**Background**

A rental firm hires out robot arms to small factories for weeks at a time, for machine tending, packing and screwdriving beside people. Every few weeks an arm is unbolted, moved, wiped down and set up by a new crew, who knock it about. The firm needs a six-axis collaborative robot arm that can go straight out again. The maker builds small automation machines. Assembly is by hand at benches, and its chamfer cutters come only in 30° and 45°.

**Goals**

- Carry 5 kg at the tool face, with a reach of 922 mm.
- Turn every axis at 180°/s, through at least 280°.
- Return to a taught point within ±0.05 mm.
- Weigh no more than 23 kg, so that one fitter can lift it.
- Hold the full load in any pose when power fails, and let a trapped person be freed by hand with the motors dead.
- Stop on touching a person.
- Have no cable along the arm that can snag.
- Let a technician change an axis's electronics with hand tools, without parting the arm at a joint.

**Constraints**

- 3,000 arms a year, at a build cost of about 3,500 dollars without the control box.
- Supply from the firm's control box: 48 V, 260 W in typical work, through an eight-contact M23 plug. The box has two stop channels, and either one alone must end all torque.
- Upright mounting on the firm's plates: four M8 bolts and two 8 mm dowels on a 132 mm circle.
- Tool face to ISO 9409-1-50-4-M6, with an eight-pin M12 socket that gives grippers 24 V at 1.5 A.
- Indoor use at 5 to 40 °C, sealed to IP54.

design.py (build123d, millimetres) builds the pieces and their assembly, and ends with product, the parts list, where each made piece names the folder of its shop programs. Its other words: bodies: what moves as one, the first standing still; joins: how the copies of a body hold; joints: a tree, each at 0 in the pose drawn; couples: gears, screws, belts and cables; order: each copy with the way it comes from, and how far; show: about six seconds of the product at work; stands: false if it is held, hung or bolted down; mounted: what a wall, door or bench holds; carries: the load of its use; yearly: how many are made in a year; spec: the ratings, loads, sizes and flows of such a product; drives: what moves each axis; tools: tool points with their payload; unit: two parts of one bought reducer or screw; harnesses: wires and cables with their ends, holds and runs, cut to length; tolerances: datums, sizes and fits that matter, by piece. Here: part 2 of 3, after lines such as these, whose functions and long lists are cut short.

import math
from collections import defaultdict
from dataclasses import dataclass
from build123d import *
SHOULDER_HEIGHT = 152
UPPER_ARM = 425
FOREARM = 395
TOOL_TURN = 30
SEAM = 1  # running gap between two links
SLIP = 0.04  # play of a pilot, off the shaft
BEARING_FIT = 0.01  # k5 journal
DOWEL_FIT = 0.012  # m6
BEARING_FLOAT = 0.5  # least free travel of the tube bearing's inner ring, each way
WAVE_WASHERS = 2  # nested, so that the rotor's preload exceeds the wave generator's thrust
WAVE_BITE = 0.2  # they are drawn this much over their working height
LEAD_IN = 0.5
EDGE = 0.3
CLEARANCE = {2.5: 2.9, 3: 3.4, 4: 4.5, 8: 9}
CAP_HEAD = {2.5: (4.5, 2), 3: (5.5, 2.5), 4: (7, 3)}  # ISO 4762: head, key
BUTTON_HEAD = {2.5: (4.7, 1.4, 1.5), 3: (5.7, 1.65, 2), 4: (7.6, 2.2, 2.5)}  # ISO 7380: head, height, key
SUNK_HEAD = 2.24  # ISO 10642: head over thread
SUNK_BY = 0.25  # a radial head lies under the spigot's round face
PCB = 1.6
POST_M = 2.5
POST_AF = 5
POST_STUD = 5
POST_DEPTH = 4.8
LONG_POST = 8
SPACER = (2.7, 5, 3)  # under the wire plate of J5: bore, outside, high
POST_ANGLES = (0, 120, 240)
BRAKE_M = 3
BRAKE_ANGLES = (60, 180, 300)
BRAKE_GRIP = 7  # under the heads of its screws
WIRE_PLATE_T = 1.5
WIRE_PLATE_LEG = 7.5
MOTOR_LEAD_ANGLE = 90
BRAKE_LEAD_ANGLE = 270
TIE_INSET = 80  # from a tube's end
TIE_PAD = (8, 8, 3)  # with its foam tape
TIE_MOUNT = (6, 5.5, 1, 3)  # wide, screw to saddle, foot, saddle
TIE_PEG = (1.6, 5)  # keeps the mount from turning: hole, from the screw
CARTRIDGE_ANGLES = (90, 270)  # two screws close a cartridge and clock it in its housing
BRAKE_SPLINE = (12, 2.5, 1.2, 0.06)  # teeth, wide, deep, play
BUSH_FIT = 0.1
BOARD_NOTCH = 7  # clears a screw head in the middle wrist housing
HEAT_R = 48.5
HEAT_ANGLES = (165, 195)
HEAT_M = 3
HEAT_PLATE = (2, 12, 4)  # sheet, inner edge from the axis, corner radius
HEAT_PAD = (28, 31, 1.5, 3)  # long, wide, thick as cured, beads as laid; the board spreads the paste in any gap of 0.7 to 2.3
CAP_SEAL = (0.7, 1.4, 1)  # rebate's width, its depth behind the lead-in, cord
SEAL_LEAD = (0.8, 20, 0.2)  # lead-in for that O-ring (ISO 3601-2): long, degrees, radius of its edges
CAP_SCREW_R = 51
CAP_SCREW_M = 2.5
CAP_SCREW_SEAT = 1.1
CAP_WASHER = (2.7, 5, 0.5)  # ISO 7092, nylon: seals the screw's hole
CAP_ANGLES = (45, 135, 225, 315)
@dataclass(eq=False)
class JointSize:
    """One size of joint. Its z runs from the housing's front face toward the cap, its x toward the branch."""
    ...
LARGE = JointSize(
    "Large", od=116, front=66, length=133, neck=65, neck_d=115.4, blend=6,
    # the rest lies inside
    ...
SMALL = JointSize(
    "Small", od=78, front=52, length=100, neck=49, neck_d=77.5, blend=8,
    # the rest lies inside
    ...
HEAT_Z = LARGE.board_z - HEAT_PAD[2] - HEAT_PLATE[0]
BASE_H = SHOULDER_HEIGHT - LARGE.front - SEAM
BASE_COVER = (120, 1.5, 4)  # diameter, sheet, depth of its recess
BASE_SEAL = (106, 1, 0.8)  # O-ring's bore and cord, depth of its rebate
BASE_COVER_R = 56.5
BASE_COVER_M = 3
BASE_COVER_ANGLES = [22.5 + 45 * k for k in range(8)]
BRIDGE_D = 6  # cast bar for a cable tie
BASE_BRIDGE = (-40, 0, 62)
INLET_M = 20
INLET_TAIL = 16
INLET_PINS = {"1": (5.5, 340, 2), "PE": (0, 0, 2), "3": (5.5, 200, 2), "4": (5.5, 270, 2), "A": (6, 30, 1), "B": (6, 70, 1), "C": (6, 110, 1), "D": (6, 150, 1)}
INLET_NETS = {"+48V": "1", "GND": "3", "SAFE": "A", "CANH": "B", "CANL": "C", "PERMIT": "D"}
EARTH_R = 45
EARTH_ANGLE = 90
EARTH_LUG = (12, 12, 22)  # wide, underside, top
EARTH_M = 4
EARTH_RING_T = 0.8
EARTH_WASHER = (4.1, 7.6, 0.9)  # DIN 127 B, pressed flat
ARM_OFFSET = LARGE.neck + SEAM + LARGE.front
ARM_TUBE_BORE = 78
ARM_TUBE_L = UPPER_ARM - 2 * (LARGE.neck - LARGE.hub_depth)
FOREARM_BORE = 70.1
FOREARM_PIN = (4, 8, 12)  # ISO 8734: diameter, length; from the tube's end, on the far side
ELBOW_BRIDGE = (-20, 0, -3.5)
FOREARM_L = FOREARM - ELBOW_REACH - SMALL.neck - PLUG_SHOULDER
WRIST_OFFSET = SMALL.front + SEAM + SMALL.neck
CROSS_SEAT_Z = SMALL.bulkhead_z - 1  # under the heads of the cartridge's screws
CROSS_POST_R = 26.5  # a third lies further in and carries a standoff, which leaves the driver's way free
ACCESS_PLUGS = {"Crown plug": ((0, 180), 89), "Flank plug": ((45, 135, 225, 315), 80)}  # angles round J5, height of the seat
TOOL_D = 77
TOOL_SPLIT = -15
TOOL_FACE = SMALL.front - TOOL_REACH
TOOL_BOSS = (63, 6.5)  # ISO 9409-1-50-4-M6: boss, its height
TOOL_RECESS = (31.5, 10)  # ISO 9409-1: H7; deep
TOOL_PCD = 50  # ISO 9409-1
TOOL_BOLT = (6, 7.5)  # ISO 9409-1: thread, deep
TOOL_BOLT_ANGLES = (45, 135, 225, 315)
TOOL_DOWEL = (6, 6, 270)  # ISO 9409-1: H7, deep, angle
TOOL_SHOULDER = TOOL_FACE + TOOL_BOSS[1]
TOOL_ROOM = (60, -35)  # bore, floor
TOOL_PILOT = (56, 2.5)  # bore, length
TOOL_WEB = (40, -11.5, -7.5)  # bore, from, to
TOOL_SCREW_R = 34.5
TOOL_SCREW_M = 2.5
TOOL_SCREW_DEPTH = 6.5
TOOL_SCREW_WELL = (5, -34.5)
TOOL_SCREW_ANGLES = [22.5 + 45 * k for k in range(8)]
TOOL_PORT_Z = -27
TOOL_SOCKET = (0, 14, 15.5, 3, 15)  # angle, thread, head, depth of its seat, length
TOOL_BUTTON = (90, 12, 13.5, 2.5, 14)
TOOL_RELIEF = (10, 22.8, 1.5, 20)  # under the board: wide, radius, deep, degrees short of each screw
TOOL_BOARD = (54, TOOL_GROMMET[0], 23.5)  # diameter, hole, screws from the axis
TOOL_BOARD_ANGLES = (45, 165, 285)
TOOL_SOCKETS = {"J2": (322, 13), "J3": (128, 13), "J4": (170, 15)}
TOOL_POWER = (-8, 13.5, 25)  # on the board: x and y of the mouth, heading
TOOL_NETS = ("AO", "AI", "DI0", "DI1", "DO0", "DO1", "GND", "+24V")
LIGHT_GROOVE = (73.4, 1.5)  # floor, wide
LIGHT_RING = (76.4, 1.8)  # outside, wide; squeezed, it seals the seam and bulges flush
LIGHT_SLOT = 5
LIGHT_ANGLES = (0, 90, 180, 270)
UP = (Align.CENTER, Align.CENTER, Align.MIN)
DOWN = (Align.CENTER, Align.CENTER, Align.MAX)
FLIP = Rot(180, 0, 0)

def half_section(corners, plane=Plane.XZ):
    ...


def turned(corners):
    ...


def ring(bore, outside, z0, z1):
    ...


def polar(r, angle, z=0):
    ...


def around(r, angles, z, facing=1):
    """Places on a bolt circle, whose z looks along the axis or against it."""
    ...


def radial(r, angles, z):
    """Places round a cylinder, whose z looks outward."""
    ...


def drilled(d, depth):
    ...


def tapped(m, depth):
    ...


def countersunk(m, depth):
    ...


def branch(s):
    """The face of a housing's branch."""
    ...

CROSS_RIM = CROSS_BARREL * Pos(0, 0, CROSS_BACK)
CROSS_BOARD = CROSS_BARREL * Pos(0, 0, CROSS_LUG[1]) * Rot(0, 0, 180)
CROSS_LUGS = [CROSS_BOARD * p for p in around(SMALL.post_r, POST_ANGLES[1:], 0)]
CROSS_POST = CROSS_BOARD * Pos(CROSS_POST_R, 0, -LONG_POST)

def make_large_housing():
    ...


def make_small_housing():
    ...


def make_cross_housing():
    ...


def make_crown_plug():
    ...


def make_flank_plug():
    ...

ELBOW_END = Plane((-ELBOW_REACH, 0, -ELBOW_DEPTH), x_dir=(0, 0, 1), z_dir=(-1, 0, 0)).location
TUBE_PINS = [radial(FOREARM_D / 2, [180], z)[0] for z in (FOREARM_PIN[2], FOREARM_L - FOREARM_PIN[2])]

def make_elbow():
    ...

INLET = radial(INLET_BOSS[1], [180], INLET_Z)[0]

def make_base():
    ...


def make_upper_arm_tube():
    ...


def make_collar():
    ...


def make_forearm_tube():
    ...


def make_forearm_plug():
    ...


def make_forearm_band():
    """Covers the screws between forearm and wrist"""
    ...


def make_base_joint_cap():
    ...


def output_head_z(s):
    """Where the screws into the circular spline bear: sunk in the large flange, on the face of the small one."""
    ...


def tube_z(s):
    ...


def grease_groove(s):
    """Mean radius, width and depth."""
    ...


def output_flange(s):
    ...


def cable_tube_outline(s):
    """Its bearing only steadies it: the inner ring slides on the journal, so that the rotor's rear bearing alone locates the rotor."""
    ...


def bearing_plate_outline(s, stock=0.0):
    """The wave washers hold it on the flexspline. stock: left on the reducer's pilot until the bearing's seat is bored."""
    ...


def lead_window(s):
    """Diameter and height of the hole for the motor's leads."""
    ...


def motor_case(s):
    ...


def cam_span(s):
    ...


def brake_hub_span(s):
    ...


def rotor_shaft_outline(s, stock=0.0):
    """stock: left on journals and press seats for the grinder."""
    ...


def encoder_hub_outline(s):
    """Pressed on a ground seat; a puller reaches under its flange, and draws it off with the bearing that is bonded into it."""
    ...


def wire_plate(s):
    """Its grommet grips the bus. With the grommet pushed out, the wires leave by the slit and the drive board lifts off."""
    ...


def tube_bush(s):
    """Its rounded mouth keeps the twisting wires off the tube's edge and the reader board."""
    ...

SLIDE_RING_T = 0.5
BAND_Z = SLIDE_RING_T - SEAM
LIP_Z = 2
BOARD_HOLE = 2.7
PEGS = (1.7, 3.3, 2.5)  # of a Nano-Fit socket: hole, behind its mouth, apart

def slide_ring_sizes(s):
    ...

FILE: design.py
def seam_band_outline(s):
    """Stretched over the radial screws. Its thin greased lip slants toward the seam: the next housing slides over it and bends it by half a millimetre."""
    bore, back, thick, tip, end, root = s.band[0] / 2, s.band[1] / 2, s.band[2], s.track[0] / 2 + 0.15, s.flange_end + 0.5, s.track[1] - 2
    gap = root - 1.6 * thick - EDGE
    return [(bore, BAND_Z), (back, BAND_Z), (back, gap), (back + 0.4, gap), (tip - 0.6 * thick, LIP_Z - 0.5 * thick), (tip, LIP_Z), (back, root), (back, end), (bore, end)]


def round_board(d, hole, screw_r, angles, flat=None, pegged=(), more_screws=()):
    with BuildPart() as piece:
        with BuildSketch():
            Circle(d / 2)
            if flat and flat < d / 2:
                with Locations((-flat - d / 2, 0)):
                    Rectangle(d, d, mode=Mode.SUBTRACT)
                with Locations((-flat, 0)):
                    Circle(BOARD_NOTCH / 2, mode=Mode.SUBTRACT)
        extrude(amount=PCB)
        Hole(hole / 2)
        with Locations(*around(screw_r, angles, 0), *more_screws):
            Hole(BOARD_HOLE / 2)
        for x, y, heading in pegged:
            with Locations(Pos(x, y) * Rot(0, 0, heading) * Pos(-PEGS[1], 0)), GridLocations(0, PEGS[2], 1, 2):
                Hole(PEGS[0] / 2)
    return piece.part


def make_large_output_flange():
    return output_flange(LARGE)


def make_small_output_flange():
    return output_flange(SMALL)


def make_large_cable_tube():
    return turned(cable_tube_outline(LARGE))


def make_small_cable_tube():
    return turned(cable_tube_outline(SMALL))


def make_large_tube_bush():
    return tube_bush(LARGE)


def make_small_tube_bush():
    return tube_bush(SMALL)


def make_large_bearing_plate():
    return turned(bearing_plate_outline(LARGE))


def make_small_bearing_plate():
    return turned(bearing_plate_outline(SMALL))


def make_large_motor_case():
    return motor_case(LARGE)


def make_small_motor_case():
    return motor_case(SMALL)


def make_large_rotor_shaft():
    return turned(rotor_shaft_outline(LARGE))


def make_small_rotor_shaft():
    return turned(rotor_shaft_outline(SMALL))


def make_large_encoder_hub():
    return turned(encoder_hub_outline(LARGE))


def make_small_encoder_hub():
    return turned(encoder_hub_outline(SMALL))


def make_large_wire_plate():
    return wire_plate(LARGE)


def make_small_wire_plate():
    return wire_plate(SMALL)


def make_large_slide_ring():
    return ring(*slide_ring_sizes(LARGE), 0, SLIDE_RING_T)


def make_small_slide_ring():
    return ring(*slide_ring_sizes(SMALL), 0, SLIDE_RING_T)


def make_large_seam_band():
    return turned(seam_band_outline(LARGE))


def make_small_seam_band():
    return turned(seam_band_outline(SMALL))


def make_large_reader_board():
    return round_board(LARGE.reader_d, LARGE.reader_hole, LARGE.post_r, POST_ANGLES)


def make_small_reader_board():
    return round_board(SMALL.reader_d, SMALL.reader_hole, SMALL.post_r, POST_ANGLES)


def make_large_drive_board():
    return round_board(LARGE.board_d, LARGE.board_hole, LARGE.post_r, POST_ANGLES, LARGE.board_flat, [LARGE.power["J8"]])


def make_small_drive_board():
    return round_board(SMALL.board_d, SMALL.board_hole, SMALL.post_r, POST_ANGLES, SMALL.board_flat, SMALL.power.values(), [Pos(CROSS_POST_R, 0)])


def make_base_cover():
    with BuildPart() as piece:
        Cylinder(BASE_COVER[0] / 2, BASE_COVER[1], align=UP)
        with Locations(around(BASE_COVER_R, BASE_COVER_ANGLES, 0)):
            Hole(CLEARANCE[BASE_COVER_M] / 2)
    return piece.part


# ================================================================ tool end
def tool_body_outline(stock=0.0):
    """stock: left in the hub's seat for fine boring."""
    s, r, pilot, nose, (web, web_from, web_to) = SMALL, TOOL_D / 2, (TOOL_ROOM[0] - SLIP) / 2, TOOL_SPLIT - TOOL_PILOT[1], TOOL_WEB
    bore, end, light, seat = TOOL_PILOT[0] / 2, s.spigot_l - SEAM, LIGHT_GROOVE[0] / 2, s.hub / 2 - stock
    return [(bore, nose), (pilot, nose, LEAD_IN), (pilot, TOOL_SPLIT), (light, TOOL_SPLIT), (light, TOOL_SPLIT + LIGHT_GROOVE[1]), (r, TOOL_SPLIT + LIGHT_GROOVE[1]),
            (r, -SEAM, EDGE), (s.spigot / 2, -SEAM), (s.spigot / 2, end, EDGE), (seat, end, LEAD_IN + stock), (seat, s.hub_z), (s.throat / 2, s.hub_z),
            (s.throat / 2, web_to), (web / 2, web_to, EDGE), (web / 2, web_from, EDGE), (bore, web_from)]


def make_tool_body():
    s = SMALL
    with BuildPart() as piece:
        revolve(half_section(tool_body_outline()), Axis.Z)
        with Locations(radial(s.spigot / 2, s.coupling_angles, s.coupling_z)):
            add(countersunk(s.m, 4), mode=Mode.SUBTRACT)
        with Locations(around(TOOL_SCREW_R, TOOL_SCREW_ANGLES, TOOL_SPLIT, -1)):
            add(tapped(TOOL_SCREW_M, TOOL_SCREW_DEPTH), mode=Mode.SUBTRACT)
        with Locations(around(TOOL_BOARD[2], TOOL_BOARD_ANGLES, TOOL_WEB[1])):
            Cylinder(POST_M / 2, TOOL_WEB[2] - TOOL_WEB[1], align=UP, mode=Mode.SUBTRACT)
        with BuildSketch(Plane.XY.offset(TOOL_WEB[1])):  # the board stands on three lands, clear of the web
            wide, r, deep, short = TOOL_RELIEF
            for angle in TOOL_BOARD_ANGLES:
                SlotArc(Edge.make_circle(r, start_angle=angle + short, end_angle=angle + 120 - short), wide)
        extrude(amount=deep, dir=(0, 0, 1), mode=Mode.SUBTRACT)
        with BuildSketch(Plane.XY.offset(TOOL_SPLIT + LIGHT_GROOVE[1])):  # ways for the light
            with PolarLocations(TOOL_SCREW_R, len(LIGHT_ANGLES)):
                Rectangle(16, LIGHT_SLOT)
        extrude(amount=-5, mode=Mode.SUBTRACT)
    return piece.part


def tool_flange_outline():
    r, boss, recess, floor, room = TOOL_D / 2, TOOL_BOSS[0] / 2, TOOL_RECESS[0] / 2, TOOL_FACE + TOOL_RECESS[1], TOOL_ROOM[0] / 2
    return [(recess, TOOL_FACE, LEAD_IN), (boss, TOOL_FACE, LEAD_IN), (boss, TOOL_SHOULDER), (r, TOOL_SHOULDER, LEAD_IN), (r, TOOL_SPLIT),
            (room, TOOL_SPLIT, LEAD_IN), (room, TOOL_ROOM[1]), (0, TOOL_ROOM[1]), (0, floor), (recess, floor)]


def tool_port(port):
    """The seat of the socket or the button in the tool flange's wall."""
    return radial(TOOL_D / 2 - port[3], [port[0]], TOOL_PORT_Z)[0]


def make_tool_flange():
    with BuildPart() as piece:
        revolve(half_section(tool_flange_outline()), Axis.Z)
        with Locations(around(TOOL_PCD / 2, TOOL_BOLT_ANGLES, TOOL_FACE, -1)):
            add(tapped(*TOOL_BOLT), mode=Mode.SUBTRACT)
        with Locations(around(TOOL_PCD / 2, TOOL_DOWEL[2:], TOOL_FACE, -1)):
            add(drilled(TOOL_DOWEL[0], TOOL_DOWEL[1] + 0.6), mode=Mode.SUBTRACT)
        with Locations(around(TOOL_SCREW_R, TOOL_SCREW_ANGLES, TOOL_SCREW_WELL[1])):
            Cylinder(CLEARANCE[TOOL_SCREW_M] / 2, TOOL_SPLIT - TOOL_SCREW_WELL[1], align=UP, mode=Mode.SUBTRACT)
            Cylinder(TOOL_SCREW_WELL[0] / 2, TOOL_SCREW_WELL[1] - TOOL_SHOULDER, align=DOWN, mode=Mode.SUBTRACT)
        for port in (TOOL_SOCKET, TOOL_BUTTON):
            with Locations(tool_port(port)):
                Cylinder(port[1] / 2, 9, align=DOWN, mode=Mode.SUBTRACT)
                Cylinder(port[2] / 2 + 0.25, port[3], align=UP, mode=Mode.SUBTRACT)
    return piece.part


def make_tool_board():
    return round_board(*TOOL_BOARD, [-a for a in TOOL_BOARD_ANGLES], pegged=[TOOL_POWER])


def make_light_ring():
    return ring(LIGHT_GROOVE[0], LIGHT_RING[0], 0, LIGHT_RING[1])


# ================================================================ bought units
def raceway(s):
    """Radius, height and half diagonal of the crossed rollers."""
    return s.spline_d / 2 + 0.7, s.race_z + s.race_t / 2, s.race_t / 5


def make_output_bearing_outer(s):
    r, z, v = raceway(s)
    with BuildPart() as piece:
        revolve(half_section([(r + 0.3, s.race_z), (s.gear_d / 2, s.race_z, LEAD_IN), (s.gear_d / 2, s.hat_z), (r + 0.3, s.hat_z),
                              (r + 0.3, z + v - 0.25), (r + v + 0.05, z), (r + 0.3, z - v + 0.25)]), Axis.Z)
        with Locations(around(s.gear_pcd / 2, s.bolt_angles, s.hat_z)):
            Cylinder(s.m / 2, 2.5 * s.m, align=DOWN, mode=Mode.SUBTRACT)
    return piece.part


def make_output_bearing_inner(s):
    """With its set of crossed rollers."""
    (r, z, v), bore, start, end = raceway(s), s.spline_bore / 2 + 1, s.race_z - 1, s.hat_z - 1
    return turned([(bore, start), (r - 0.3, start), (r - 0.3, z - v), (r, z - v), (r + v, z), (r, z + v), (r - 0.3, z + v), (r - 0.3, end), (bore, end)])


def make_circular_spline(s):
    bore, r = s.spline_bore / 2, s.spline_d / 2 - BEARING_FIT
    with BuildPart() as piece:
        revolve(half_section([(bore, s.spline_z), (r, s.spline_z, EDGE), (r, s.race_z - 1), (bore, s.race_z - 1)]), Axis.Z)
        with Locations(around(s.spline_pcd / 2, s.bolt_angles, s.spline_z)):
            Cylinder(s.m / 2, s.spline_t, align=UP, mode=Mode.SUBTRACT)
    return piece.part


def make_flexspline(s):
    teeth, bore, start = s.spline_bore / 2 - 0.1, s.spline_bore / 2 - 0.8, s.spline_z + 0.5
    with BuildPart() as piece:
        revolve(half_section([(bore, start), (teeth, start), (teeth, s.race_z), (bore + 0.4, s.race_z + 1), (bore + 0.4, s.hat_z), (s.gear_d / 2, s.hat_z),
                              (s.gear_d / 2, s.case_z), (s.hat_bore / 2, s.case_z), (s.hat_bore / 2, s.hat_z + 0.5), (bore, s.hat_z + 0.5)]), Axis.Z)
        with Locations(around(s.gear_pcd / 2, s.bolt_angles, s.hat_z)):
            Cylinder(CLEARANCE[s.m] / 2, s.hat_t, align=UP, mode=Mode.SUBTRACT)
    return piece.part


def make_wave_generator(s):
    """The cam with its flexible ball bearing."""
    bore, r, (z0, z1), ball = s.seat / 2, s.spline_bore / 2 - 0.9, cam_span(s), s.spline_bore / 13
    return turned([(bore, z0), (r - ball - 1, z0), (r - ball - 1, z0 + 1), (r - 1, z0 + 1), (r - 1, z0), (r, z0), (r, z1), (r - 1, z1), (r - 1, z1 - 1),
                   (r - ball - 1, z1 - 1), (r - ball - 1, z1), (bore, z1, 0.2)])


def make_stator(s):
    with BuildPart() as piece:
        with BuildSketch(Plane.XY.offset(s.stack_z)):
            Circle(s.stator[0] / 2)
            Circle(s.stator[1] / 2, mode=Mode.SUBTRACT)
            with PolarLocations(s.stator[1] / 2, 18):
                Rectangle(2.4, 1.2, mode=Mode.SUBTRACT)
        extrude(amount=s.stator[2])
        chamfer(piece.edges().filter_by(GeomType.CIRCLE).group_by(SortBy.RADIUS)[-1], 0.2)
    return piece.part


def make_windings(s):
    tall, r, bore = (s.stator[3] - s.stator[2]) / 2, s.stator[0] / 2 - s.stator[4], s.stator[1] / 2 + 1.3
    with BuildPart() as piece:
        for root, tip in ((s.stack_z, s.stack_z - tall), (s.stack_end, s.stack_end + tall)):
            revolve(half_section([(bore, root), (r, root), (r, tip, 1), (bore, tip, 1)]), Axis.Z)
            with Locations((0, 0, tip)), PolarLocations((r + bore) / 2, 18):
                Box(r - bore + 2, 1, 1.5 * tall, mode=Mode.SUBTRACT)
    return piece.part


def make_rotor(s):
    r = s.stator[1] / 2 - 0.6
    with BuildPart() as piece:
        with BuildSketch(Plane.XY.offset(s.stack_z - 2)):
            Circle(r)
            Circle(s.rotor_bore / 2, mode=Mode.SUBTRACT)
            with PolarLocations(r, 20):
                Rectangle(4, 0.5, mode=Mode.SUBTRACT)
        extrude(amount=s.stator[2] + 4)
        chamfer(piece.edges().filter_by(GeomType.CIRCLE).group_by(SortBy.RADIUS)[0], EDGE)
    return piece.part


def ball_track(bearing):
    """Radii of the inner ring's land, the balls' centres and the outer ring's land; radius of a ball."""
    _, bore, outside, _ = bearing
    deep = (outside - bore) / 2
    return bore / 2 + 0.3 * deep, bore / 2 + 0.5 * deep, bore / 2 + 0.7 * deep, 0.3 * deep


def make_bearing_outer(bearing):
    (_, _, outside, wide), (_, track, land, ball) = bearing, ball_track(bearing)
    with BuildPart() as piece:
        revolve(half_section([(land, 0), (outside / 2, 0, 0.2), (outside / 2, wide, 0.2), (land, wide)]), Axis.Z)
        with Locations((0, 0, wide / 2)):
            Torus(track, ball + 0.03, mode=Mode.SUBTRACT)
    return piece.part


def make_bearing_inner(bearing):
    """With its row of balls."""
    (_, bore, _, wide), (land, track, _, ball) = bearing, ball_track(bearing)
    with BuildPart() as piece:
        revolve(half_section([(bore / 2, 0, 0.2), (land, 0), (land, wide), (bore / 2, wide, 0.2)]), Axis.Z)
        with Locations((0, 0, wide / 2)):
            Torus(track, ball)
    return piece.part


def make_wave_washer(s):
    """A pair presses with 150 N in the large joint and 80 N in the small one."""
    bore, sheet, high, _, _ = s.wave
    swing = (high + WAVE_BITE - sheet) / 2
    rims = [Edge.make_spline([polar(r, a, swing + swing * math.cos(math.radians(3 * a))) for a in range(0, 360, 10)], periodic=True)
            for r in (bore / 2, s.bearing[2] / 2 - 0.2)]
    with BuildPart() as piece:
        extrude(Face.make_surface_from_curves(*rims), amount=sheet, dir=(0, 0, 1))
    return piece.part


BRAKE_LAYERS = (1.2, 3, 4.5)  # top of the friction plate, undersides of armature and coil
BRAKE_AIR = 0.12  # on each side of the disc: the coil has released it


def make_brake_coil(s):
    outside, bore, _ = s.brake
    with BuildPart() as piece:
        add(ring(bore, outside, s.brake_z, s.brake_z + BRAKE_LAYERS[0]))
        add(ring(bore, outside, s.brake_z + BRAKE_LAYERS[2], s.brake_end))
        with Locations(around(s.post_r, BRAKE_ANGLES, s.brake_z)):
            Cylinder(2.6, BRAKE_GRIP, align=UP)  # sleeves that guide the armature
        with Locations(around(s.post_r, BRAKE_ANGLES, s.brake_end)):
            CounterBoreHole(CLEARANCE[BRAKE_M] / 2, 3, s.brake[2] - BRAKE_GRIP)
        with Locations(around(s.post_r, POST_ANGLES, s.brake_end)):
            Cylinder(POST_M / 2, POST_STUD + 1, align=DOWN, mode=Mode.SUBTRACT)
    return piece.part


def make_brake_armature(s):
    with BuildPart() as piece:
        add(ring(s.brake[1], s.brake[0] - 3, s.brake_z + BRAKE_LAYERS[1], s.brake_z + BRAKE_LAYERS[2]))
        with Locations(around(s.post_r, BRAKE_ANGLES, s.brake_z)):
            Hole(2.7)
    return piece.part


def brake_spline(s, play=0.0):
    (teeth, wide, deep, _), r = BRAKE_SPLINE, s.brake[1] / 2 - 0.7
    with BuildSketch() as spline:
        Circle(r + play)
        with PolarLocations(r + play, teeth):
            Rectangle(2 * deep, wide - play, mode=Mode.SUBTRACT)
    return spline.sketch


def make_brake_hub(s):
    z0, z1 = brake_hub_span(s)
    with BuildPart() as piece:
        extrude(Pos(0, 0, z0) * brake_spline(s), amount=z1 - z0)
        with Locations((0, 0, z1)):
            Hole(s.seat / 2)
        chamfer(piece.edges().filter_by(GeomType.CIRCLE).group_by(SortBy.RADIUS)[0], 0.2)
    return piece.part


def make_brake_disc(s):
    """It floats on the hub's spline, so that the springs clamp both its faces."""
    low, high = s.brake_z + BRAKE_LAYERS[0] + BRAKE_AIR, s.brake_z + BRAKE_LAYERS[1] - BRAKE_AIR
    with BuildPart() as piece:
        with Locations((0, 0, low)):
            Cylinder(s.post_r - 3.2, high - low, align=UP)
        extrude(Pos(0, 0, low) * brake_spline(s, BRAKE_SPLINE[3]), amount=high - low, mode=Mode.SUBTRACT)
    return piece.part


def make_motor_code_ring(s):
    bore, r, foot = s.code_rings[1] / 2, s.code_rings[2] / 2, s.steady_end
    return turned([(bore, foot, 0.2), (r, foot), (r, s.ring_z), (bore, s.ring_z)])


def make_output_code_ring(s):
    """Its lip stops on the tube's end, clear of the bearing. Medium-strength retaining compound lets it be drawn off again."""
    bore, lip, r, foot = s.tube_bearing[1] / 2, s.tube_bore / 2 + BUSH_FIT, s.code_rings[0] / 2, s.steady_end + BEARING_FLOAT
    return turned([(bore, foot, 0.2), (bore + 0.9, foot), (bore + 0.9, foot + 1), (r, foot + 1), (r, s.ring_z), (lip, s.ring_z), (lip, s.tube_end), (bore, s.tube_end)])


def make_o_ring(bore, cord):
    with BuildPart() as piece:
        Torus((bore + cord) / 2, cord / 2)
    return piece.part


def make_grommet(sizes, panel=WIRE_PLATE_T):
    """Slit on one side, it goes round the finished harness."""
    hole, bore, flange = (d / 2 for d in sizes[:3])
    low, high = -sizes[3], panel + sizes[3]
    with BuildPart() as piece:
        revolve(half_section([(bore, low, LEAD_IN), (flange, low, LEAD_IN), (flange, 0), (hole, 0), (hole, panel), (flange, panel),
                              (flange, high, LEAD_IN), (bore, high, LEAD_IN)]), Axis.Z)
        Box(flange, 0.1, 3 * high, align=(Align.MAX, Align.CENTER, Align.CENTER), mode=Mode.SUBTRACT)
    return piece.part


def make_tie_pad():
    """Its foam tape lies to the tube's bore. It steadies a run that doesn't twist."""
    long, wide, high = TIE_PAD
    with BuildPart() as piece:
        Box(long, wide, high - 1.4, align=UP)
        Box(long - 2, 3, high, align=UP)
        with Locations((0, 0, high - 1.4)):
            Box(3, 3, 0.8, align=UP, mode=Mode.SUBTRACT)
        with Locations((0, 0, FOREARM_BORE / 2)):
            Cylinder(FOREARM_BORE / 2, 2 * long, rotation=(0, 90, 90), mode=Mode.INTERSECT)
    return piece.part


def make_tie_mount():
    """The screw is at the origin; the wires cross the saddle along x."""
    (wide, reach, foot, high), (peg, back) = TIE_MOUNT, TIE_PEG
    with BuildPart() as piece:
        with BuildSketch(), Locations((0, (reach - back) / 2)):
            SlotCenterToCenter(reach + back, wide, rotation=90)
        extrude(amount=foot)
        with Locations((0, -back)):
            Cylinder((peg - SLIP) / 2, WIRE_PLATE_T, align=DOWN)
        with Locations((0, reach, foot)):
            Box(wide - 1, 3, high - foot, align=UP)
            Box(3, 3, 1.2, align=UP, mode=Mode.SUBTRACT)
        Hole(BOARD_HOLE / 2)
    return piece.part

def make_gap_pad():
    with BuildPart() as piece:
        Box(*HEAT_PAD[:3], align=UP)
    return piece.part


def make_forearm_pin():
    r, long = (FOREARM_PIN[0] + DOWEL_FIT) / 2, FOREARM_PIN[1]
    return turned([(0, 0), (r, 0, EDGE), (r, long, EDGE), (0, long)])


def make_spacer():
    return ring(*SPACER[:2], 0, SPACER[2])


def make_post(high):
    with BuildPart() as piece:
        with BuildSketch():
            RegularPolygon(POST_AF / 2, 6, major_radius=False)
        extrude(amount=high)
        Cylinder(POST_M / 2, POST_STUD, align=DOWN)
        with Locations((0, 0, high)):
            Cylinder(POST_M / 2, POST_DEPTH, align=DOWN, mode=Mode.SUBTRACT)
    return piece.part


def make_screw(standard, m, long):
    if standard == "ISO4762":
        (d, key), top = CAP_HEAD[m], m
        head = [(m / 2, 0), (d / 2, 0), (d / 2, top, m / 10)]
    elif standard == "ISO7380":
        d, top, key = BUTTON_HEAD[m]
        head = [(m / 2, 0), (d / 2, 0), (d / 2, 0.15 * top), (0.45 * d, 0.4 * top), (0.22 * d, top)]
    else:
        d, top, key = SUNK_HEAD * m, 0, BUTTON_HEAD[m][2]
        head = [(m / 2, (m - d) / 2), (d / 2, 0)]
    with BuildPart() as piece:
        revolve(half_section([(0, -long), (m / 2, -long, m / 10), *head, (0, top)]), Axis.Z)
        with BuildSketch(Plane.XY.offset(top)):
            RegularPolygon(key / 2, 6, major_radius=False)
        extrude(amount=-0.45 * m, mode=Mode.SUBTRACT)
    return piece.part


def make_earth_washer():
    with BuildPart() as piece:
        add(ring(*EARTH_WASHER[:2], 0, EARTH_WASHER[2]))
        Box(EARTH_WASHER[1], EDGE, EARTH_WASHER[2], align=(Align.MIN, Align.CENTER, Align.MIN), mode=Mode.SUBTRACT)
    return piece.part


def make_cap_washer():
    return ring(*CAP_WASHER[:2], 0, CAP_WASHER[2])


def make_base_socket():
    """M23 panel socket"""
    with BuildPart() as piece:
        revolve(half_section([(0, -INLET_TAIL), (8, -INLET_TAIL), (8, -10), (INLET_M / 2, -10), (INLET_M / 2, 0), (11.5, 0), (11.5, 20, LEAD_IN),
                              (9.5, 20), (9.5, 8), (0, 8)]), Axis.Z)
        with BuildSketch():
            RegularPolygon(12.5, 6, major_radius=False)
        extrude(amount=4)
        for pin, (r, angle, d) in INLET_PINS.items():
            with Locations(polar(r, angle, 8)):
                Cylinder(d / 2, 10.5 if pin == "PE" else 9, align=UP)
    return piece.part


def port_body(port):
    _, m, head, seat, long = port
    top = seat - 0.4
    return [(0, top - long), (m / 2 - 1.5, top - long), (m / 2 - 1.5, -7), (m / 2, -7), (m / 2, 0), (head / 2, 0), (head / 2, top, LEAD_IN)], top


def make_tool_socket():
    """M12, A-coded, eight contacts (IEC 61076-2-101), flush with the wall."""
    outline, top = port_body(TOOL_SOCKET)
    with BuildPart() as piece:
        revolve(half_section([*outline, (6, top), (6, top - 8), (4.2, top - 8), (4.2, top - 0.5), (0, top - 0.5)]), Axis.Z)
        with Locations((0, 0, top)):
            Hole(0.45, 6)
            with PolarLocations(2.75, 7):
                Hole(0.45, 6)
    return piece.part


def make_tool_button():
    outline, top = port_body(TOOL_BUTTON)
    return turned([*outline, (4.9, top), (4.9, top - 1.5), (4.5, top - 1.5), (4.5, top + 0.3, EDGE), (0, top + 0.3)])


# ================================================================ where the joints stand
def frame(origin, x, z):
    return Plane(origin, x_dir=x, z_dir=z).location


def point(place, local=(0, 0, 0)):
    return [round(v, 3) for v in (place * Pos(local)).position]


def way(place, local=(0, 0, 1)):
    return [round(v, 5) for v in (place * Pos(local)).position - place.position]


@dataclass(eq=False)
class Drive:
    name: str
    size: JointSize
    place: Location
    fixed: str  # the link that holds motor and flexspline
    output: str
    sense: int  # of the axis along the frame's z
    limits: tuple
    stands_at: float
    clocked: float  # of the output flange, to meet its spigot's locating screw

    def __post_init__(self):
        self.rotor = f"{self.name} rotor"
        self.back, self.ahead = way(self.place), way(self.place * FLIP)
        self.turned = self.place * Rot(0, 0, self.clocked)
        self.board = CROSS * CROSS_BOARD if self.name == "J5" else self.place * Pos(0, 0, self.size.board_z)
        self.plate_z = self.size.reader_z + PCB + SPACER[2] if self.name == "J5" else self.size.wire_plate_z
        self.copy = {}


X, Y, Z = Vector(1, 0, 0), Vector(0, 1, 0), Vector(0, 0, 1)
ELBOW_Z = SHOULDER_HEIGHT + UPPER_ARM
ARM_FRONT = -LARGE.neck - SEAM
BASE = frame((0, 0, 0), -Y, Z)
ARM = frame((0, -ARM_OFFSET, SHOULDER_HEIGHT + LARGE.neck - LARGE.hub_depth), -Y, Z)
ELBOW = frame((0, -LARGE.neck, ELBOW_Z), X, -Y)
FOREARM_TUBE = ELBOW * ELBOW_END
CROSS = frame((-FOREARM, -WRIST_OFFSET, ELBOW_Z - SMALL.front), -Y, Z)
J1 = Drive("J1", LARGE, frame((0, 0, BASE_H + SEAM), -Y, Z), "shoulder", "base", 1, (-175, 175), 0, 0)
J2 = Drive("J2", LARGE, frame((0, ARM_FRONT, SHOULDER_HEIGHT), Z, -Y), "upper arm", "shoulder", 1, (-265, 85), -90, 0)
J3 = Drive("J3", LARGE, frame((0, ARM_FRONT, ELBOW_Z), -Z, -Y), "upper arm", "forearm", 1, (-160, 160), 90, 90)
J4 = Drive("J4", SMALL, frame((-FOREARM, -SMALL.front, ELBOW_Z), X, Y), "forearm", "wrist 1", -1, (-265, 85), 0, 90)
J5 = Drive("J5", SMALL, CROSS * Rot(0, 0, 180), "wrist 1", "wrist 2", -1, (-175, 175), 90, -90)
J6 = Drive("J6", SMALL, frame((-FOREARM - SMALL.front, -WRIST_OFFSET, ELBOW_Z - WRIST_OFFSET), Z, X), "wrist 2", "tool", -1, (-175, 175), -TOOL_TURN, TOOL_TURN)
DRIVES = (J1, J2, J3, J4, J5, J6)
LINKS = ("base", "shoulder", "upper arm", "forearm", "wrist 1", "wrist 2", "tool")
J5_READER_TURN = 240  # its plug looks toward the side cap

# The earth screw has a lock washer and the cap screws nylon washers. All other screws and the standoffs go in with medium thread locker,
# which also seals the holes of the tool screws; it isn't listed as a join
SCREWS = {
    "Large coupling screw": ("ISO10642", LARGE.m, LARGE.screws[0]),
    "Large output screw": ("ISO4762", LARGE.m, LARGE.screws[1]),
    "Large cartridge screw": ("ISO4762", LARGE.m, LARGE.screws[2]),
    "Large housing screw": ("ISO4762", LARGE.m, LARGE.screws[3]),
    "Small coupling screw": ("ISO10642", SMALL.m, SMALL.screws[0]),
    "Small output screw": ("ISO4762", SMALL.m, SMALL.screws[1]),
    "Small cartridge screw": ("ISO4762", SMALL.m, SMALL.screws[2]),
    "Small housing screw": ("ISO4762", SMALL.m, SMALL.screws[3]),
    "Heat plate screw": ("ISO7380", HEAT_M, 8),
    "Tie screw": ("ISO7380", POST_M, 6),
    "Brake screw": ("ISO4762", BRAKE_M, 12),
    "Board screw": ("ISO7380", POST_M, 5),
    "Spacer screw": ("ISO7380", POST_M, 10),
    "Cap screw": ("ISO7380", CAP_SCREW_M, 20),
    "Tool screw": ("ISO4762", TOOL_SCREW_M, 25),
    "Cover screw": ("ISO7380", BASE_COVER_M, 8),
    "Earth screw": ("ISO7380", EARTH_M, 8),
}

# ================================================================ copies, joins and order of assembly
PLACES, BODIES, JOINS, ORDER, TIES = defaultdict(list), {link: [] for link in LINKS}, [], [], {}


def copy(piece, body, place):
    PLACES[piece].append(place)
    name = f"{piece}-{len(PLACES[piece])}"
    BODIES.setdefault(body, []).append(name)
    return name


def part_of(j, piece, body, z=0, place=None):
    """A copy of one of a joint's own pieces."""
    place = place or (j.turned if body == j.output else j.place)
    j.copy[piece] = copy(f"{j.size.name} {piece}", body, place * Pos(0, 0, z))
    return j.copy[piece]


def put(steps, names, source=None, travel=30, **more):
    step = {"put": [names] if isinstance(names, str) else list(names), **more}
    steps.append({**step, "from": list(source), "travel": travel} if source else step)
    return names


def group(name, steps):
    ORDER.append({"group": name, "steps": steps})
    return "@" + name


def screw_in(steps, piece, body, places, travel=30):
    """Screws that all come the same way."""
    return put(steps, [copy(piece, body, p) for p in places], way(places[0]), travel)


def couple(steps, s, body, face):
    """The radial screws of the spigot on that face."""
    for p in radial(s.spigot / 2 - SUNK_BY, s.coupling_angles, s.screw_at):
        put(steps, copy(f"{s.name} coupling screw", body, face * p), way(face * p), 16)


def cartridge(j):
    """Motor, reducer, brake and encoders, built up on the bench."""
    s, steps, rotor, output = j.size, [], [], []

    def circle(r, angles, z, facing=1, place=j.place):
        return [place * p for p in around(r, angles, z, facing)]

    def bearing(name, outer, inner, z):
        return [part_of(j, f"{name} outer", outer, z), part_of(j, f"{name} inner", inner, z)]

    shaft = put(rotor, part_of(j, "rotor shaft", j.rotor))
    magnets = put(rotor, part_of(j, "rotor", j.rotor), j.ahead, s.stack_end)
    front = put(rotor, bearing("shaft bearing", j.fixed, j.rotor, s.room_z - s.bearing[3]), j.ahead, s.room_z)
    rear = put(rotor, bearing("shaft bearing", j.fixed, j.rotor, s.wall_z), j.back)
    flange = put(output, part_of(j, "output flange", j.output))
    tube = put(output, part_of(j, "cable tube", j.output), j.back)
    bushes = [put(output, part_of(j, "tube bush", j.output, place=j.turned * Pos(0, 0, tube_z(s)) * FLIP), j.ahead)]
    put(output, part_of(j, "grease seal", j.output, s.spline_z - grease_groove(s)[2] / 2), j.back, s.ring_z)

    case = put(steps, part_of(j, "motor case", j.fixed))
    stator, _ = put(steps, [part_of(j, "stator", j.fixed), part_of(j, "windings", j.fixed)], j.ahead, 35)
    put(steps, group(f"{j.name} rotor", rotor), j.ahead, 55)
    for k in reversed(range(WAVE_WASHERS)):
        put(steps, part_of(j, "wave washer", j.fixed, s.wave_z + k * s.wave[1]), j.ahead, s.room_z)
    put(steps, part_of(j, "bearing plate", j.fixed), j.ahead, s.room_z)
    put(steps, [part_of(j, "flexspline", j.fixed), part_of(j, "output bearing outer", j.fixed), part_of(j, "output bearing inner", j.output),
                part_of(j, "circular spline", j.output), part_of(j, "wave generator", j.rotor)], j.ahead, s.room_z)
    screw_in(steps, f"{s.name} cartridge screw", j.fixed, circle(s.gear_pcd / 2, CARTRIDGE_ANGLES, s.seat_z))
    put(steps, [part_of(j, "brake coil", j.fixed), part_of(j, "brake armature", j.fixed), part_of(j, "brake disc", j.rotor),
                part_of(j, "brake hub", j.rotor)], j.back)
    screw_in(steps, "Brake screw", j.fixed, circle(s.post_r, BRAKE_ANGLES, s.brake_z + BRAKE_GRIP))
    hub = put(steps, part_of(j, "encoder hub", j.rotor), j.back)
    steady = put(steps, bearing("tube bearing", j.rotor, j.output, s.steady_z), j.back)
    put(steps, group(f"{j.name} output", output), j.ahead, s.ring_z)
    screw_in(steps, f"{s.name} output screw", j.output, circle(s.spline_pcd / 2, s.bolt_angles, output_head_z(s), -1, j.turned))
    rings = put(steps, [part_of(j, "motor code ring", j.rotor), part_of(j, "output code ring", j.output)], j.back)
    bushes.append(put(steps, part_of(j, "tube bush", j.output, s.ring_z), j.back))
    screw_in(steps, "Long standoff", j.fixed, circle(s.post_r, POST_ANGLES, s.brake_end))
    put(steps, part_of(j, "reader board", j.fixed, s.reader_z, j.place * Rot(0, 0, J5_READER_TURN if j is J5 else 0)), j.back)
    screw_in(steps, "Spacer" if j is J5 else "Short standoff", j.fixed, circle(s.post_r, POST_ANGLES, s.reader_z + PCB))
    if j is J5:
        fit_wire_plate(steps, j)
    JOINS.extend([[magnets, shaft, "glue"], [front[1], shaft, "press"], [rear[1], shaft, "press"], [rear[0], case, "glue"], [stator, case, "glue"],
                  [j.copy["wave generator"], shaft, "press"], [j.copy["brake hub"], shaft, "press"], [hub, shaft, "press"], [tube, flange, "glue"],
                  [steady[0], hub, "glue"], [rings[0], hub, "glue"], [rings[1], tube, "glue"], *([bush, tube, "press"] for bush in bushes)])
    return group(f"{j.name} cartridge", steps)


def mount(steps, j):
    """A cartridge goes onto the spigot of the link that it turns."""
    s = j.size
    put(steps, part_of(j, "slide ring", j.output, -SEAM), j.back)
    put(steps, cartridge(j), j.back)
    couple(steps, s, j.output, j.turned * Pos(0, 0, -SEAM))
    put(steps, part_of(j, "seam band", j.output), in_place="opened")  # a closed rubber ring, stretched over the reducer


def bolt_down(j):
    s = j.size
    screw_in(ORDER, f"{s.name} housing screw", j.fixed, [j.place * p for p in around(s.gear_pcd / 2, s.housing_angles, s.bulkhead_z)], s.length)


def bolt_down_crosswise(steps):
    """Each screw of J5 comes down on a straight driver through its access hole, which is then plugged."""
    r = SMALL.gear_pcd / 2
    screw_in(steps, "Small housing screw", J5.fixed, [CROSS * p for p in around(r, SMALL.housing_angles, CROSS_SEAT_Z)], SMALL.length)
    for piece, (angles, seat) in ACCESS_PLUGS.items():
        plugs = [copy(piece, J5.fixed, CROSS * Pos(polar(r, a, seat)) * Rot(0, 0, 180 * (a > 180))) for a in angles]
        JOINS.extend([plug, J5.copy["housing"], "press"] for plug in put(steps, plugs, J5.back))


def stick(steps, key, body, place, tube, source):
    """A pad for a cable tie, inside an arm tube"""
    name = copy("Tie pad", body, place * FLIP)
    put(steps, name, path=[way(place, (0, 0, -2)), [v * (TIE_INSET + 10) for v in source]])
    JOINS.append([name, tube, "glue"])
    TIES[key] = name, place * FLIP * Pos(0, 0, TIE_PAD[2])


def fit_wire_plate(steps, j):
    """Its grommet holds the bus that twists in this joint. The other is tied to a mount under its first screw, at J5 to its first leg."""
    s, (_, reach, foot, high) = j.size, TIE_MOUNT
    seats = [j.place * p for p in around(s.post_r, POST_ANGLES, j.plate_z + WIRE_PLATE_T)]
    plate = put(steps, part_of(j, "wire plate", j.fixed, j.plate_z), j.back)
    if j is J5:
        TIES[j.name] = plate, seats[0] * frame((-reach, -WIRE_PLATE_LEG / 2, -WIRE_PLATE_T / 2), X, -Y)
    else:
        seat = seats.pop(0) * Rot(0, 0, -90)
        TIES[j.name] = put(steps, copy("Tie mount", j.fixed, seat), j.back), seat * Pos(0, reach, high)
        screw_in(steps, "Tie screw", j.fixed, [seat * Pos(0, 0, foot)])
    screw_in(steps, "Spacer screw" if j is J5 else "Board screw", j.fixed, seats)
    put(steps, part_of(j, "grommet", j.fixed, j.plate_z), j.back)


def fit_board(j):
    s = j.size
    if s is LARGE:
        top = HEAT_Z + HEAT_PLATE[0]
        plate = put(ORDER, copy("Heat plate", j.fixed, j.place * Pos(0, 0, HEAT_Z)), j.back)
        screw_in(ORDER, "Heat plate screw", j.fixed, [j.place * p for p in around(HEAT_R, HEAT_ANGLES, top)], 40)
        pad = put(ORDER, copy("Gap pad", j.fixed, j.place * Pos(-HEAT_PLATE[1] - 1 - HEAT_PAD[0] / 2, 0, top)), j.back)
        JOINS.append([pad, plate, "glue"])
    put(ORDER, part_of(j, "drive board", j.fixed, 0, j.board), j.back)
    screw_in(ORDER, "Short standoff", j.fixed, [j.place * p for p in around(s.post_r, POST_ANGLES, s.board_z + PCB)])
    fit_wire_plate(ORDER, j)


def close(j, cap, rim):
    """The O-ring, wiped with silicone grease, is stretched onto the cap's skirt and goes in with it."""
    steps = []
    name = put(steps, copy(cap, j.fixed, rim))
    put(steps, part_of(j, "cap seal", j.fixed, -SEAL_LEAD[0] - CAP_SEAL[1] / 2, rim), way(rim * FLIP))
    put(ORDER, group(f"{j.name} cap", steps), way(rim))
    if cap == "Screwed cap":
        for piece, z in (("Cap washer", CAP_SCREW_SEAT), ("Cap screw", CAP_SCREW_SEAT + CAP_WASHER[2])):
            screw_in(ORDER, piece, j.fixed, [rim * p for p in around(CAP_SCREW_R, CAP_ANGLES, z)])
    else:
        JOINS.append([name, j.copy["housing"], "snap"])


EARTH = BASE * Pos(polar(EARTH_R, EARTH_ANGLE, EARTH_LUG[1])) * FLIP
TOOL_BOARD_PLACE = J6.turned * Pos(0, 0, TOOL_WEB[1]) * FLIP


def build_arm():
    put(ORDER, copy("Base", "base", BASE))
    screw_in(ORDER, "Base socket", "base", [BASE * INLET])
    screw_in(ORDER, "Earth washer", "base", [EARTH * Pos(0, 0, EARTH_RING_T)])
    screw_in(ORDER, "Earth screw", "base", [EARTH * Pos(0, 0, EARTH_RING_T + EARTH_WASHER[2])])
    TIES["base"] = "Base-1", BASE * Pos(BASE_BRIDGE) * frame(X * BRIDGE_D / 2, Y, X)
    for j in (J1, J2):
        mount(ORDER, j)
        put(ORDER, part_of(j, "housing", j.fixed), j.back, LARGE.length)
        bolt_down(j)
    steps = []
    tube = put(steps, copy("Upper arm tube", "upper arm", ARM))
    stick(steps, "arm foot", "upper arm", ARM * radial(ARM_TUBE_BORE / 2, [0], TIE_INSET)[0], tube, -Z)
    stick(steps, "arm head", "upper arm", ARM * radial(ARM_TUBE_BORE / 2, [0], ARM_TUBE_L - TIE_INSET)[0], tube, Z)
    put(ORDER, group("upper arm", steps), Z)
    couple(ORDER, LARGE, "upper arm", J2.place * branch(LARGE))
    lower = put(ORDER, copy("Collar", "upper arm", J2.place * branch(LARGE)), Z, ARM_TUBE_L)
    put(ORDER, part_of(J3, "housing", J3.fixed), Z)
    couple(ORDER, LARGE, "upper arm", J3.place * branch(LARGE))
    upper = put(ORDER, copy("Collar", "upper arm", J3.place * branch(LARGE)), along=tube)  # slipped on with the lower one, now pushed up
    JOINS.extend([[lower, tube, "press"], [upper, tube, "press"]])

    steps, wrist_face = [], J4.place * branch(SMALL)
    elbow = put(steps, copy("Elbow", "forearm", ELBOW))
    TIES["elbow"] = elbow, FOREARM_TUBE * Pos(ELBOW_BRIDGE) * frame(X * BRIDGE_D / 2, Y, X)
    tube = put(steps, copy("Forearm tube", "forearm", FOREARM_TUBE), -X)
    stick(steps, "forearm", "forearm", FOREARM_TUBE * radial(FOREARM_BORE / 2, [180], FOREARM_L - TIE_INSET)[0], tube, -X)
    plug = put(steps, copy("Forearm plug", "forearm", wrist_face), -X)
    for place, inner in zip(TUBE_PINS, (elbow, plug)):
        pin = put(steps, copy("Forearm pin", "forearm", FOREARM_TUBE * place * Pos(0, 0, -FOREARM_PIN[1])), Y)
        JOINS.append([pin, inner, "press"])
    put(steps, part_of(J4, "housing", J4.fixed), -X)
    couple(steps, SMALL, "forearm", wrist_face)
    put(steps, copy("Forearm band", "forearm", wrist_face), in_place="opened")  # a closed ring that waits on the tube and is rolled over the screws
    JOINS.extend([[tube, elbow, "glue"], [plug, tube, "glue"]])
    mount(steps, J3)
    put(ORDER, group("forearm", steps), J3.ahead, LARGE.length)
    bolt_down(J3)


def build_wrist():
    steps = []
    put(steps, part_of(J6, "housing", J6.fixed))
    mount(steps, J5)
    J5.copy["housing"] = put(steps, copy("Cross housing", J5.fixed, CROSS), J5.back, SMALL.length)
    bolt_down_crosswise(steps)
    mount(steps, J4)
    put(ORDER, group("wrist", steps), J4.ahead, SMALL.length)
    bolt_down(J4)

    steps = []
    put(steps, copy("Tool body", "tool", J6.turned))
    mount(steps, J6)
    put(ORDER, group("tool end", steps), J6.ahead, SMALL.length)
    bolt_down(J6)
    put(ORDER, copy("Tool board", "tool", TOOL_BOARD_PLACE), J6.ahead)
    screw_in(ORDER, "Board screw", "tool", [J6.turned * p for p in around(TOOL_BOARD[2], TOOL_BOARD_ANGLES, TOOL_WEB[1] - PCB, -1)])
    put(ORDER, copy("Tool grommet", "tool", TOOL_BOARD_PLACE), J6.ahead)


def wire_and_close():
    for j in (J1, J2, J3, J4, J6):
        fit_board(j)
    screw_in(ORDER, "Long standoff", J5.fixed, [CROSS * CROSS_POST])
    put(ORDER, part_of(J5, "drive board", J5.fixed, 0, J5.board), -Y)
    screw_in(ORDER, "Board screw", J5.fixed, [CROSS * p * Pos(0, 0, PCB) for p in (CROSS_POST * Pos(0, 0, LONG_POST), *CROSS_LUGS)])
    put(ORDER, copy("Light ring", "tool", J6.turned * Pos(0, 0, TOOL_SPLIT + (LIGHT_GROOVE[1] - LIGHT_RING[1]) / 2)), J6.ahead)

    steps = []
    put(steps, copy("Tool flange", "tool", J6.turned))
    screw_in(steps, "Tool socket", "tool", [J6.turned * tool_port(TOOL_SOCKET)])
    screw_in(steps, "Tool button", "tool", [J6.turned * tool_port(TOOL_BUTTON)])
    put(ORDER, group("tool flange", steps), J6.ahead)
    screw_in(ORDER, "Tool screw", "tool", [J6.turned * p for p in around(TOOL_SCREW_R, TOOL_SCREW_ANGLES, TOOL_SCREW_WELL[1], -1)], 40)
    for j, cap, turn in ((J1, "Base joint cap", 0), (J2, "Screwed cap", -90), (J3, "Screwed cap", -90), (J4, "Wrist cap", 0), (J6, "Wrist cap", 180)):
        close(j, cap, j.place * Pos(0, 0, j.size.length) * Rot(0, 0, turn))
    close(J5, "Cross cap", CROSS * CROSS_RIM)
    underside = BASE_COVER[2] - BASE_COVER[1]
    put(ORDER, copy("Base seal", "base", BASE * Pos(0, 0, BASE_COVER[2] + BASE_SEAL[2] / 2)), -Z)
    put(ORDER, copy("Base cover", "base", BASE * Pos(0, 0, underside)), -Z)
    screw_in(ORDER, "Cover screw", "base", [BASE * p for p in around(BASE_COVER_R, BASE_COVER_ANGLES, underside, -1)])


build_arm()
build_wrist()
wire_and_close()


# ================================================================ wiring
SUPPLY = (("GND", "black"), ("+48V", "red"))
CAN = (("CANH", "yellow"), ("CANL", "green"))
CAN_PAIR = "AWG26 PTFE flex twisted pair"  # bought twisted, 15 mm lay, no jacket, 1.75 across; opened only at the plugs
SAFETY = (("SAFE", "orange", 0.6), ("PERMIT", "violet", 0.01))
POWER_NETS, CAN_NETS = (tuple(net for net, _ in pair) for pair in (SUPPLY, CAN))
SIGNAL_NETS = ("SAFE", *CAN_NETS, "PERMIT")  # the two stop channels lie at opposite ends of each plug
ENCODER = (("+5V", "red"), ("GND", "black"), ("MA", "white"), ("SLO", "blue"))
PHASES = (("U", "brown"), ("V", "black"), ("W", "grey"))
BRAKE = (("SAFE", "orange"), ("BRAKE", "blue"))
TOOL_COLOURS = ("white", "brown", "green", "yellow", "grey", "pink", "blue", "red")
HEAVY, LIGHT = (16, 4.3), (20, 3.4)  # gauge of the supply pair, bundle
LEAD_LENGTHS = {"Large": (61, 55, 38), "Small": (70, 50, 46), "Cross": (70, 70, 47)}  # motor, brake, encoders
PLUGGED = J5.copy["drive board"]  # the last board to go in


@dataclass
class Tails:
    """One end of a bus section: its last hold, and the way on from there to each plug."""
    hold: str
    plugs: list
    ways: list
    pins: dict  # by net


def pins(*plugs):
    return {net: str(pin) for nets in plugs for pin, net in enumerate(nets, 1)}


def socket(j, ref):
    return {"board": j.copy["drive board"], "ref": ref}


def terminal(on, by, place, pitch):
    return {"on": on, "by": by, "at": point(place), "out": way(place), "row": way(place, (0, 1, 0)), "pitch": pitch}


def on_axis(j, z):
    return point(j.place, (0, 0, z))


def hold(key, gauge):
    """A tie or a grommet. Grommets are narrower than their bundle; the thin forearm bus is taped up at J3"""
    if key == "Tool grommet":
        return {"by": "Tool grommet-1", "at": point(TOOL_BOARD_PLACE, (0, 0, PCB / 2)), "along": J6.back, "after": "Tool grommet-1"}
    j = next((j for j in DRIVES if key.startswith(j.name)), None)
    closed = {"after": j.copy["grommet"]} if j else {}
    if key in TIES:
        name, place = TIES[key]
        return {"tie": name, "at": point(place, (0, 0, gauge[1] / 2)), "along": way(place, (1, 0, 0)), **closed}
    return {"by": j.copy["grommet"], "at": on_axis(j, j.plate_z + WIRE_PLATE_T / 2), "along": j.back, **closed}


def rim_gap(s):
    return (s.board_d + s.od) / 4 - s.wall / 2


def over_rim(j, own, r, high, angle):
    return [point(j.board, polar((r + rim_gap(j.size)) / 2, (own + angle) / 2, high)), point(j.board, polar(rim_gap(j.size), angle, PCB))]


def round_edge(j, ref, high):
    """From a socket over the drive board's rim."""
    angle, r = j.size.sockets[ref]
    return over_rim(j, angle, r, high, angle)


def tails(j, side, through, lengths, power=None):
    """side: -1 where the bus comes in, 1 where it goes on; through: by the grommet, or else by the tie mount; lengths: to the supply plug and the signal plug."""
    s, power, signal = j.size, power or ("J1" if side > 0 else "J2"), "J6" if side > 0 else "J7"
    (x, y, heading), (angle, r), top = s.power[power], s.sockets[signal], s.length - s.board_z - 4
    bend = Vector(x, y, 9) + polar(17 if s is LARGE else 11, heading)
    if j is J5:
        ways = [[*over_rim(j, 24 * side, 20, 13, 24 * side)[::-1], point(j.board, bend)], over_rim(j, angle, r, 13, 36 * side)[::-1]]
    elif through:
        ways = [[point(j.board, (bend.X / 2, bend.Y / 2, top)), point(j.board, bend)], [point(j.board, polar(r / 2, angle, top))]]
    else:
        ways = [[point(j.board, (s.post_r, (bend.Y + y) / 2, top - 3)), point(j.board, bend)], [point(j.board, polar(r + 1, 0.7 * angle, top - 4))]]
    plugs = [{**socket(j, power), "out": way(j.board, polar(1, heading))}, socket(j, signal)]
    return Tails(f"{j.name} grommet" if through else j.name, [{**plug, "after": PLUGGED, "keyed": "like sockets carry the same nets"} for plug in plugs],
                 [[long, *points] for long, points in zip(lengths, ways)], pins(POWER_NETS, SIGNAL_NETS))


def to_branch(j, side):
    """Past the drive board's rim, on the free side of the tie mount."""
    return point(j.board, polar(rim_gap(j.size) + 1, -22 * side, PCB))


def harness(name, after, ends, runs, wires, holds=()):
    return {"name": name, "after": after, "ends": ends, "holds": dict(holds), "runs": runs, "wires": wires}


def one_to_one(nets, size, amps):
    return [[net, f"a.{pin}", f"b.{pin}", f"{size} {colour}", amps] for pin, (net, colour) in enumerate(nets, 1)]


def bus(name, after, a, b, gauge, amps, runs, plus="+48V", safety=SAFETY):
    """A finished section, drawn in with its plugs on while its link is open. Its fine-stranded wires and the twisted CAN pair
    cross a joint loose, since a jacket or sleeve would bear less twist, and lie straight at mid-travel."""
    holds = {key: hold(key, gauge) for run in runs for key in run["via"] if isinstance(key, str)}
    ends, runs = {}, list(runs)
    for keys, end in ((("a", "a signal"), a), (("b", "b signal"), b)):
        for key, plug, points in zip(keys, end.plugs, end.ways):
            ends[key] = plug
            runs.append([end.hold, *points, key])
    start = "a signal" if "a signal" in ends else "a"
    wires = [[plus if net == "+48V" else net, f"a.{a.pins[net]}", f"b.{b.pins[net]}", f"AWG{gauge[0]} PTFE flex {colour}", amps] for net, colour in SUPPLY]
    wires += [[net, f"{start}.{a.pins[net]}", f"b signal.{b.pins[net]}", f"AWG26 PTFE flex {colour}", load] for net, colour, load in safety]
    wires += [[net, f"{start}.{a.pins[net]}", f"b signal.{b.pins[net]}", f"{CAN_PAIR} {colour}", 0.05] for net, colour in CAN]
    return harness(name, after, ends, runs, wires, holds)


def loose(*via):
    return {"via": list(via)}


def sleeved(*via):
    return {"via": list(via), "cover": "braid"}


def base_harness():
    tail = BASE * INLET * Pos(0, 0, -INLET_TAIL)
    inlet = {"on": "Base socket-1", "by": "solder", "at": point(tail), "out": way(tail * FLIP),
             "pins": {pin: point(tail, polar(r, angle)) for pin, (r, angle, _) in INLET_PINS.items()}}
    loom = bus("Base bus", J1.copy["housing"], Tails("base", [inlet], [[60, point(BASE, (-32, -20, 50))]], INLET_NETS), tails(J1, -1, True, (72, 55)), HEAVY, 5.4,
               [loose("base", 205, point(BASE, (-18, 22, 52)), on_axis(J1, 0), "J1 grommet")])
    loom["ends"]["earth"] = {"on": "Base-1", "by": f"ring M{EARTH_M}", "at": point(EARTH), "out": way(BASE, polar(-1, EARTH_ANGLE - 30)), "row": way(EARTH),
                             "after": "Base socket-1"}
    loom["runs"].append(["a", 70, "earth"])
    loom["wires"].append(["PE", "a.PE", "earth.1", "AWG16 PTFE green-yellow"])
    return loom


def joint_harnesses(j):
    s, kind, board = j.size, "Cross" if j is J5 else j.size.name, j.copy["drive board"]
    gap = (s.case_d + s.od) / 4 - s.wall / 2
    coils = j.place * radial(s.stator[0] / 2 - s.stator[4], [MOTOR_LEAD_ANGLE], lead_window(s)[1])[0]
    magnet = j.place * radial(s.brake[0] / 2, [BRAKE_LEAD_ANGLE], s.brake_end - 4)[0]
    size, amps, pitch, over = ("AWG18", 11, 2.4, [point(j.place, polar(gap, MOTOR_LEAD_ANGLE, s.brake_end))]) if s is LARGE else ("AWG24", 1.2, 1.5, round_edge(j, "J3", 15))
    motor, brake, reader = LEAD_LENGTHS[kind]
    return [harness(f"{j.name} motor", board, {"a": {**socket(j, "J3"), "fitted_in_place": True}, "b": terminal(j.copy["windings"], "lead", coils, pitch)},
                    [{"via": ["a", motor, *over, "b"], "cover": "braid"}], one_to_one(PHASES, f"{size} silicone", amps)),
            harness(f"{j.name} brake", board, {"a": socket(j, "J4"), "b": terminal(j.copy["brake coil"], "lead", magnet, 1.3)},
                    [["a", brake, *round_edge(j, "J4", 13), "b"]], one_to_one(BRAKE, "AWG26 silicone", 0.17)),
            harness(f"{j.name} encoders", board, {"a": socket(j, "J5"), "b": {"board": j.copy["reader board"], "ref": "J1", "after": j.copy["reader board"]}},
                    [["a", reader, *round_edge(j, "J5", 13), "b"]], one_to_one(ENCODER, "AWG28 PTFE", 0.12))]


def in_tool(r, angle, z=TOOL_ROOM[1] + 4.5):
    return point(J6.turned, polar(r, angle, z))


def tool_harnesses():
    def tail(port):
        return J6.turned * tool_port(port) * Pos(0, 0, port_body(port)[0][0][1]) * FLIP

    board, (angle, r), (x, y, heading) = {"board": "Tool board-1", "after": PLUGGED}, TOOL_SOCKETS["J4"], TOOL_POWER
    wires = [[*wire[:4], 1.5 if wire[0] in ("+24V", "GND") else 0.3] for wire in one_to_one(zip(TOOL_NETS, TOOL_COLOURS), "AWG26 PTFE", 0)]
    end = Tails("Tool grommet", [{**board, "ref": "J1", "out": way(TOOL_BOARD_PLACE, polar(1, heading))}, {**board, "ref": "J4"}],
                [[36, point(TOOL_BOARD_PLACE, (2, 7, 13)), point(TOOL_BOARD_PLACE, Vector(x, y, 9) + polar(11, heading))], [30, in_tool(r / 2, angle, TOOL_PORT_Z)]],
                pins(POWER_NETS, CAN_NETS))
    return [bus("Tool bus", "Tool board-1", tails(J6, 1, True, (30, 34)), end, LIGHT, 0.9, [loose("J6 grommet", 106, "Tool grommet")], "+48V>INLET", ()),
            harness("Tool socket", PLUGGED, {"a": {**board, "ref": "J2"}, "b": terminal("Tool socket-1", "lead", tail(TOOL_SOCKET), 1)},
                    [["a", 44, in_tool(20, 300), in_tool(10, 330), "b"]], wires),
            harness("Tool button", PLUGGED, {"a": {**board, "ref": "J3"}, "b": terminal("Tool button-1", "lead", tail(TOOL_BUTTON), 2)},
                    [["a", 46, in_tool(21, 150), in_tool(11, 120), "b"]], one_to_one((("BUTTON", "white"), ("GND", "black")), "AWG28 silicone", 0.01))]


HARNESSES = [
    base_harness(),
    bus("Shoulder bus", J2.copy["housing"], tails(J1, 1, False, (70, 24)), tails(J2, -1, True, (72, 55)), HEAVY, 4.5,
        [loose("J1", 200, to_branch(J1, 1), on_axis(J2, 5), "J2 grommet")]),
    bus("Upper arm bus", TIES["arm head"][0], tails(J2, 1, False, (70, 24)), tails(J3, -1, False, (80, 40)), HEAVY, 3.3,
        [sleeved("J2", 140, to_branch(J2, 1), "arm foot", 144, "arm head", 140, to_branch(J3, -1), "J3")]),
    bus("Forearm bus", TIES["forearm"][0], tails(J3, 1, True, (80, 55), "J8"), tails(J4, -1, False, (44, 45)), LIGHT, 2.1,
        [loose("J3 grommet", 255, on_axis(J3, 0), point(FOREARM_TUBE, (-10, 20, -20)), "elbow"),
         sleeved("elbow", 200, point(FOREARM_TUBE, (-15, -18, 15)), "forearm", 145, to_branch(J4, -1), "J4")], "WRIST>+48V"),
    bus("First wrist bus", J5.copy["wire plate"], tails(J4, 1, True, (30, 34)), tails(J5, -1, False, (100, 90)), LIGHT, 1.6,
        [loose("J4 grommet", 143, on_axis(J4, -8), point(CROSS, (-35, 5, 68)), "J5")]),
    bus("Second wrist bus", J5.copy["reader board"], tails(J5, 1, True, (90, 70)), tails(J6, -1, False, (44, 45)), LIGHT, 1.3,
        [loose("J5 grommet", 147, on_axis(J5, -12), to_branch(J6, -1), "J6")]),
    *tool_harnesses(),
    *(h for j in DRIVES for h in joint_harnesses(j)),
]


def placed(piece, shape):
    return [place * shape for place in PLACES[piece]]

def cap_seal_bore(s):
    return round(s.mouth - CAP_SEAL[2] + CAP_SEAL[0], 1)


if __name__ == "__main__":
    assembly = Compound(children=[
        *placed("Base", make_base()),  # Base
        *placed("Base cover", make_base_cover()),  # Base cover
        *placed("Base seal", make_o_ring(*BASE_SEAL[:2])),  # Base seal
        *placed("Large housing", make_large_housing()),  # Large housing
        *placed("Small housing", make_small_housing()),  # Small housing
        *placed("Cross housing", make_cross_housing()),  # Cross housing
        *placed("Crown plug", make_crown_plug()),  # Crown plug
        *placed("Flank plug", make_flank_plug()),  # Flank plug
        *placed("Upper arm tube", make_upper_arm_tube()),  # Upper arm tube
        *placed("Collar", make_collar()),  # Collar
        *placed("Elbow", make_elbow()),  # Elbow
        *placed("Forearm tube", make_forearm_tube()),  # Forearm tube
        *placed("Forearm plug", make_forearm_plug()),  # Forearm plug
        *placed("Forearm band", make_forearm_band()),  # Forearm band
        *placed("Base joint cap", make_base_joint_cap()),  # Base joint cap
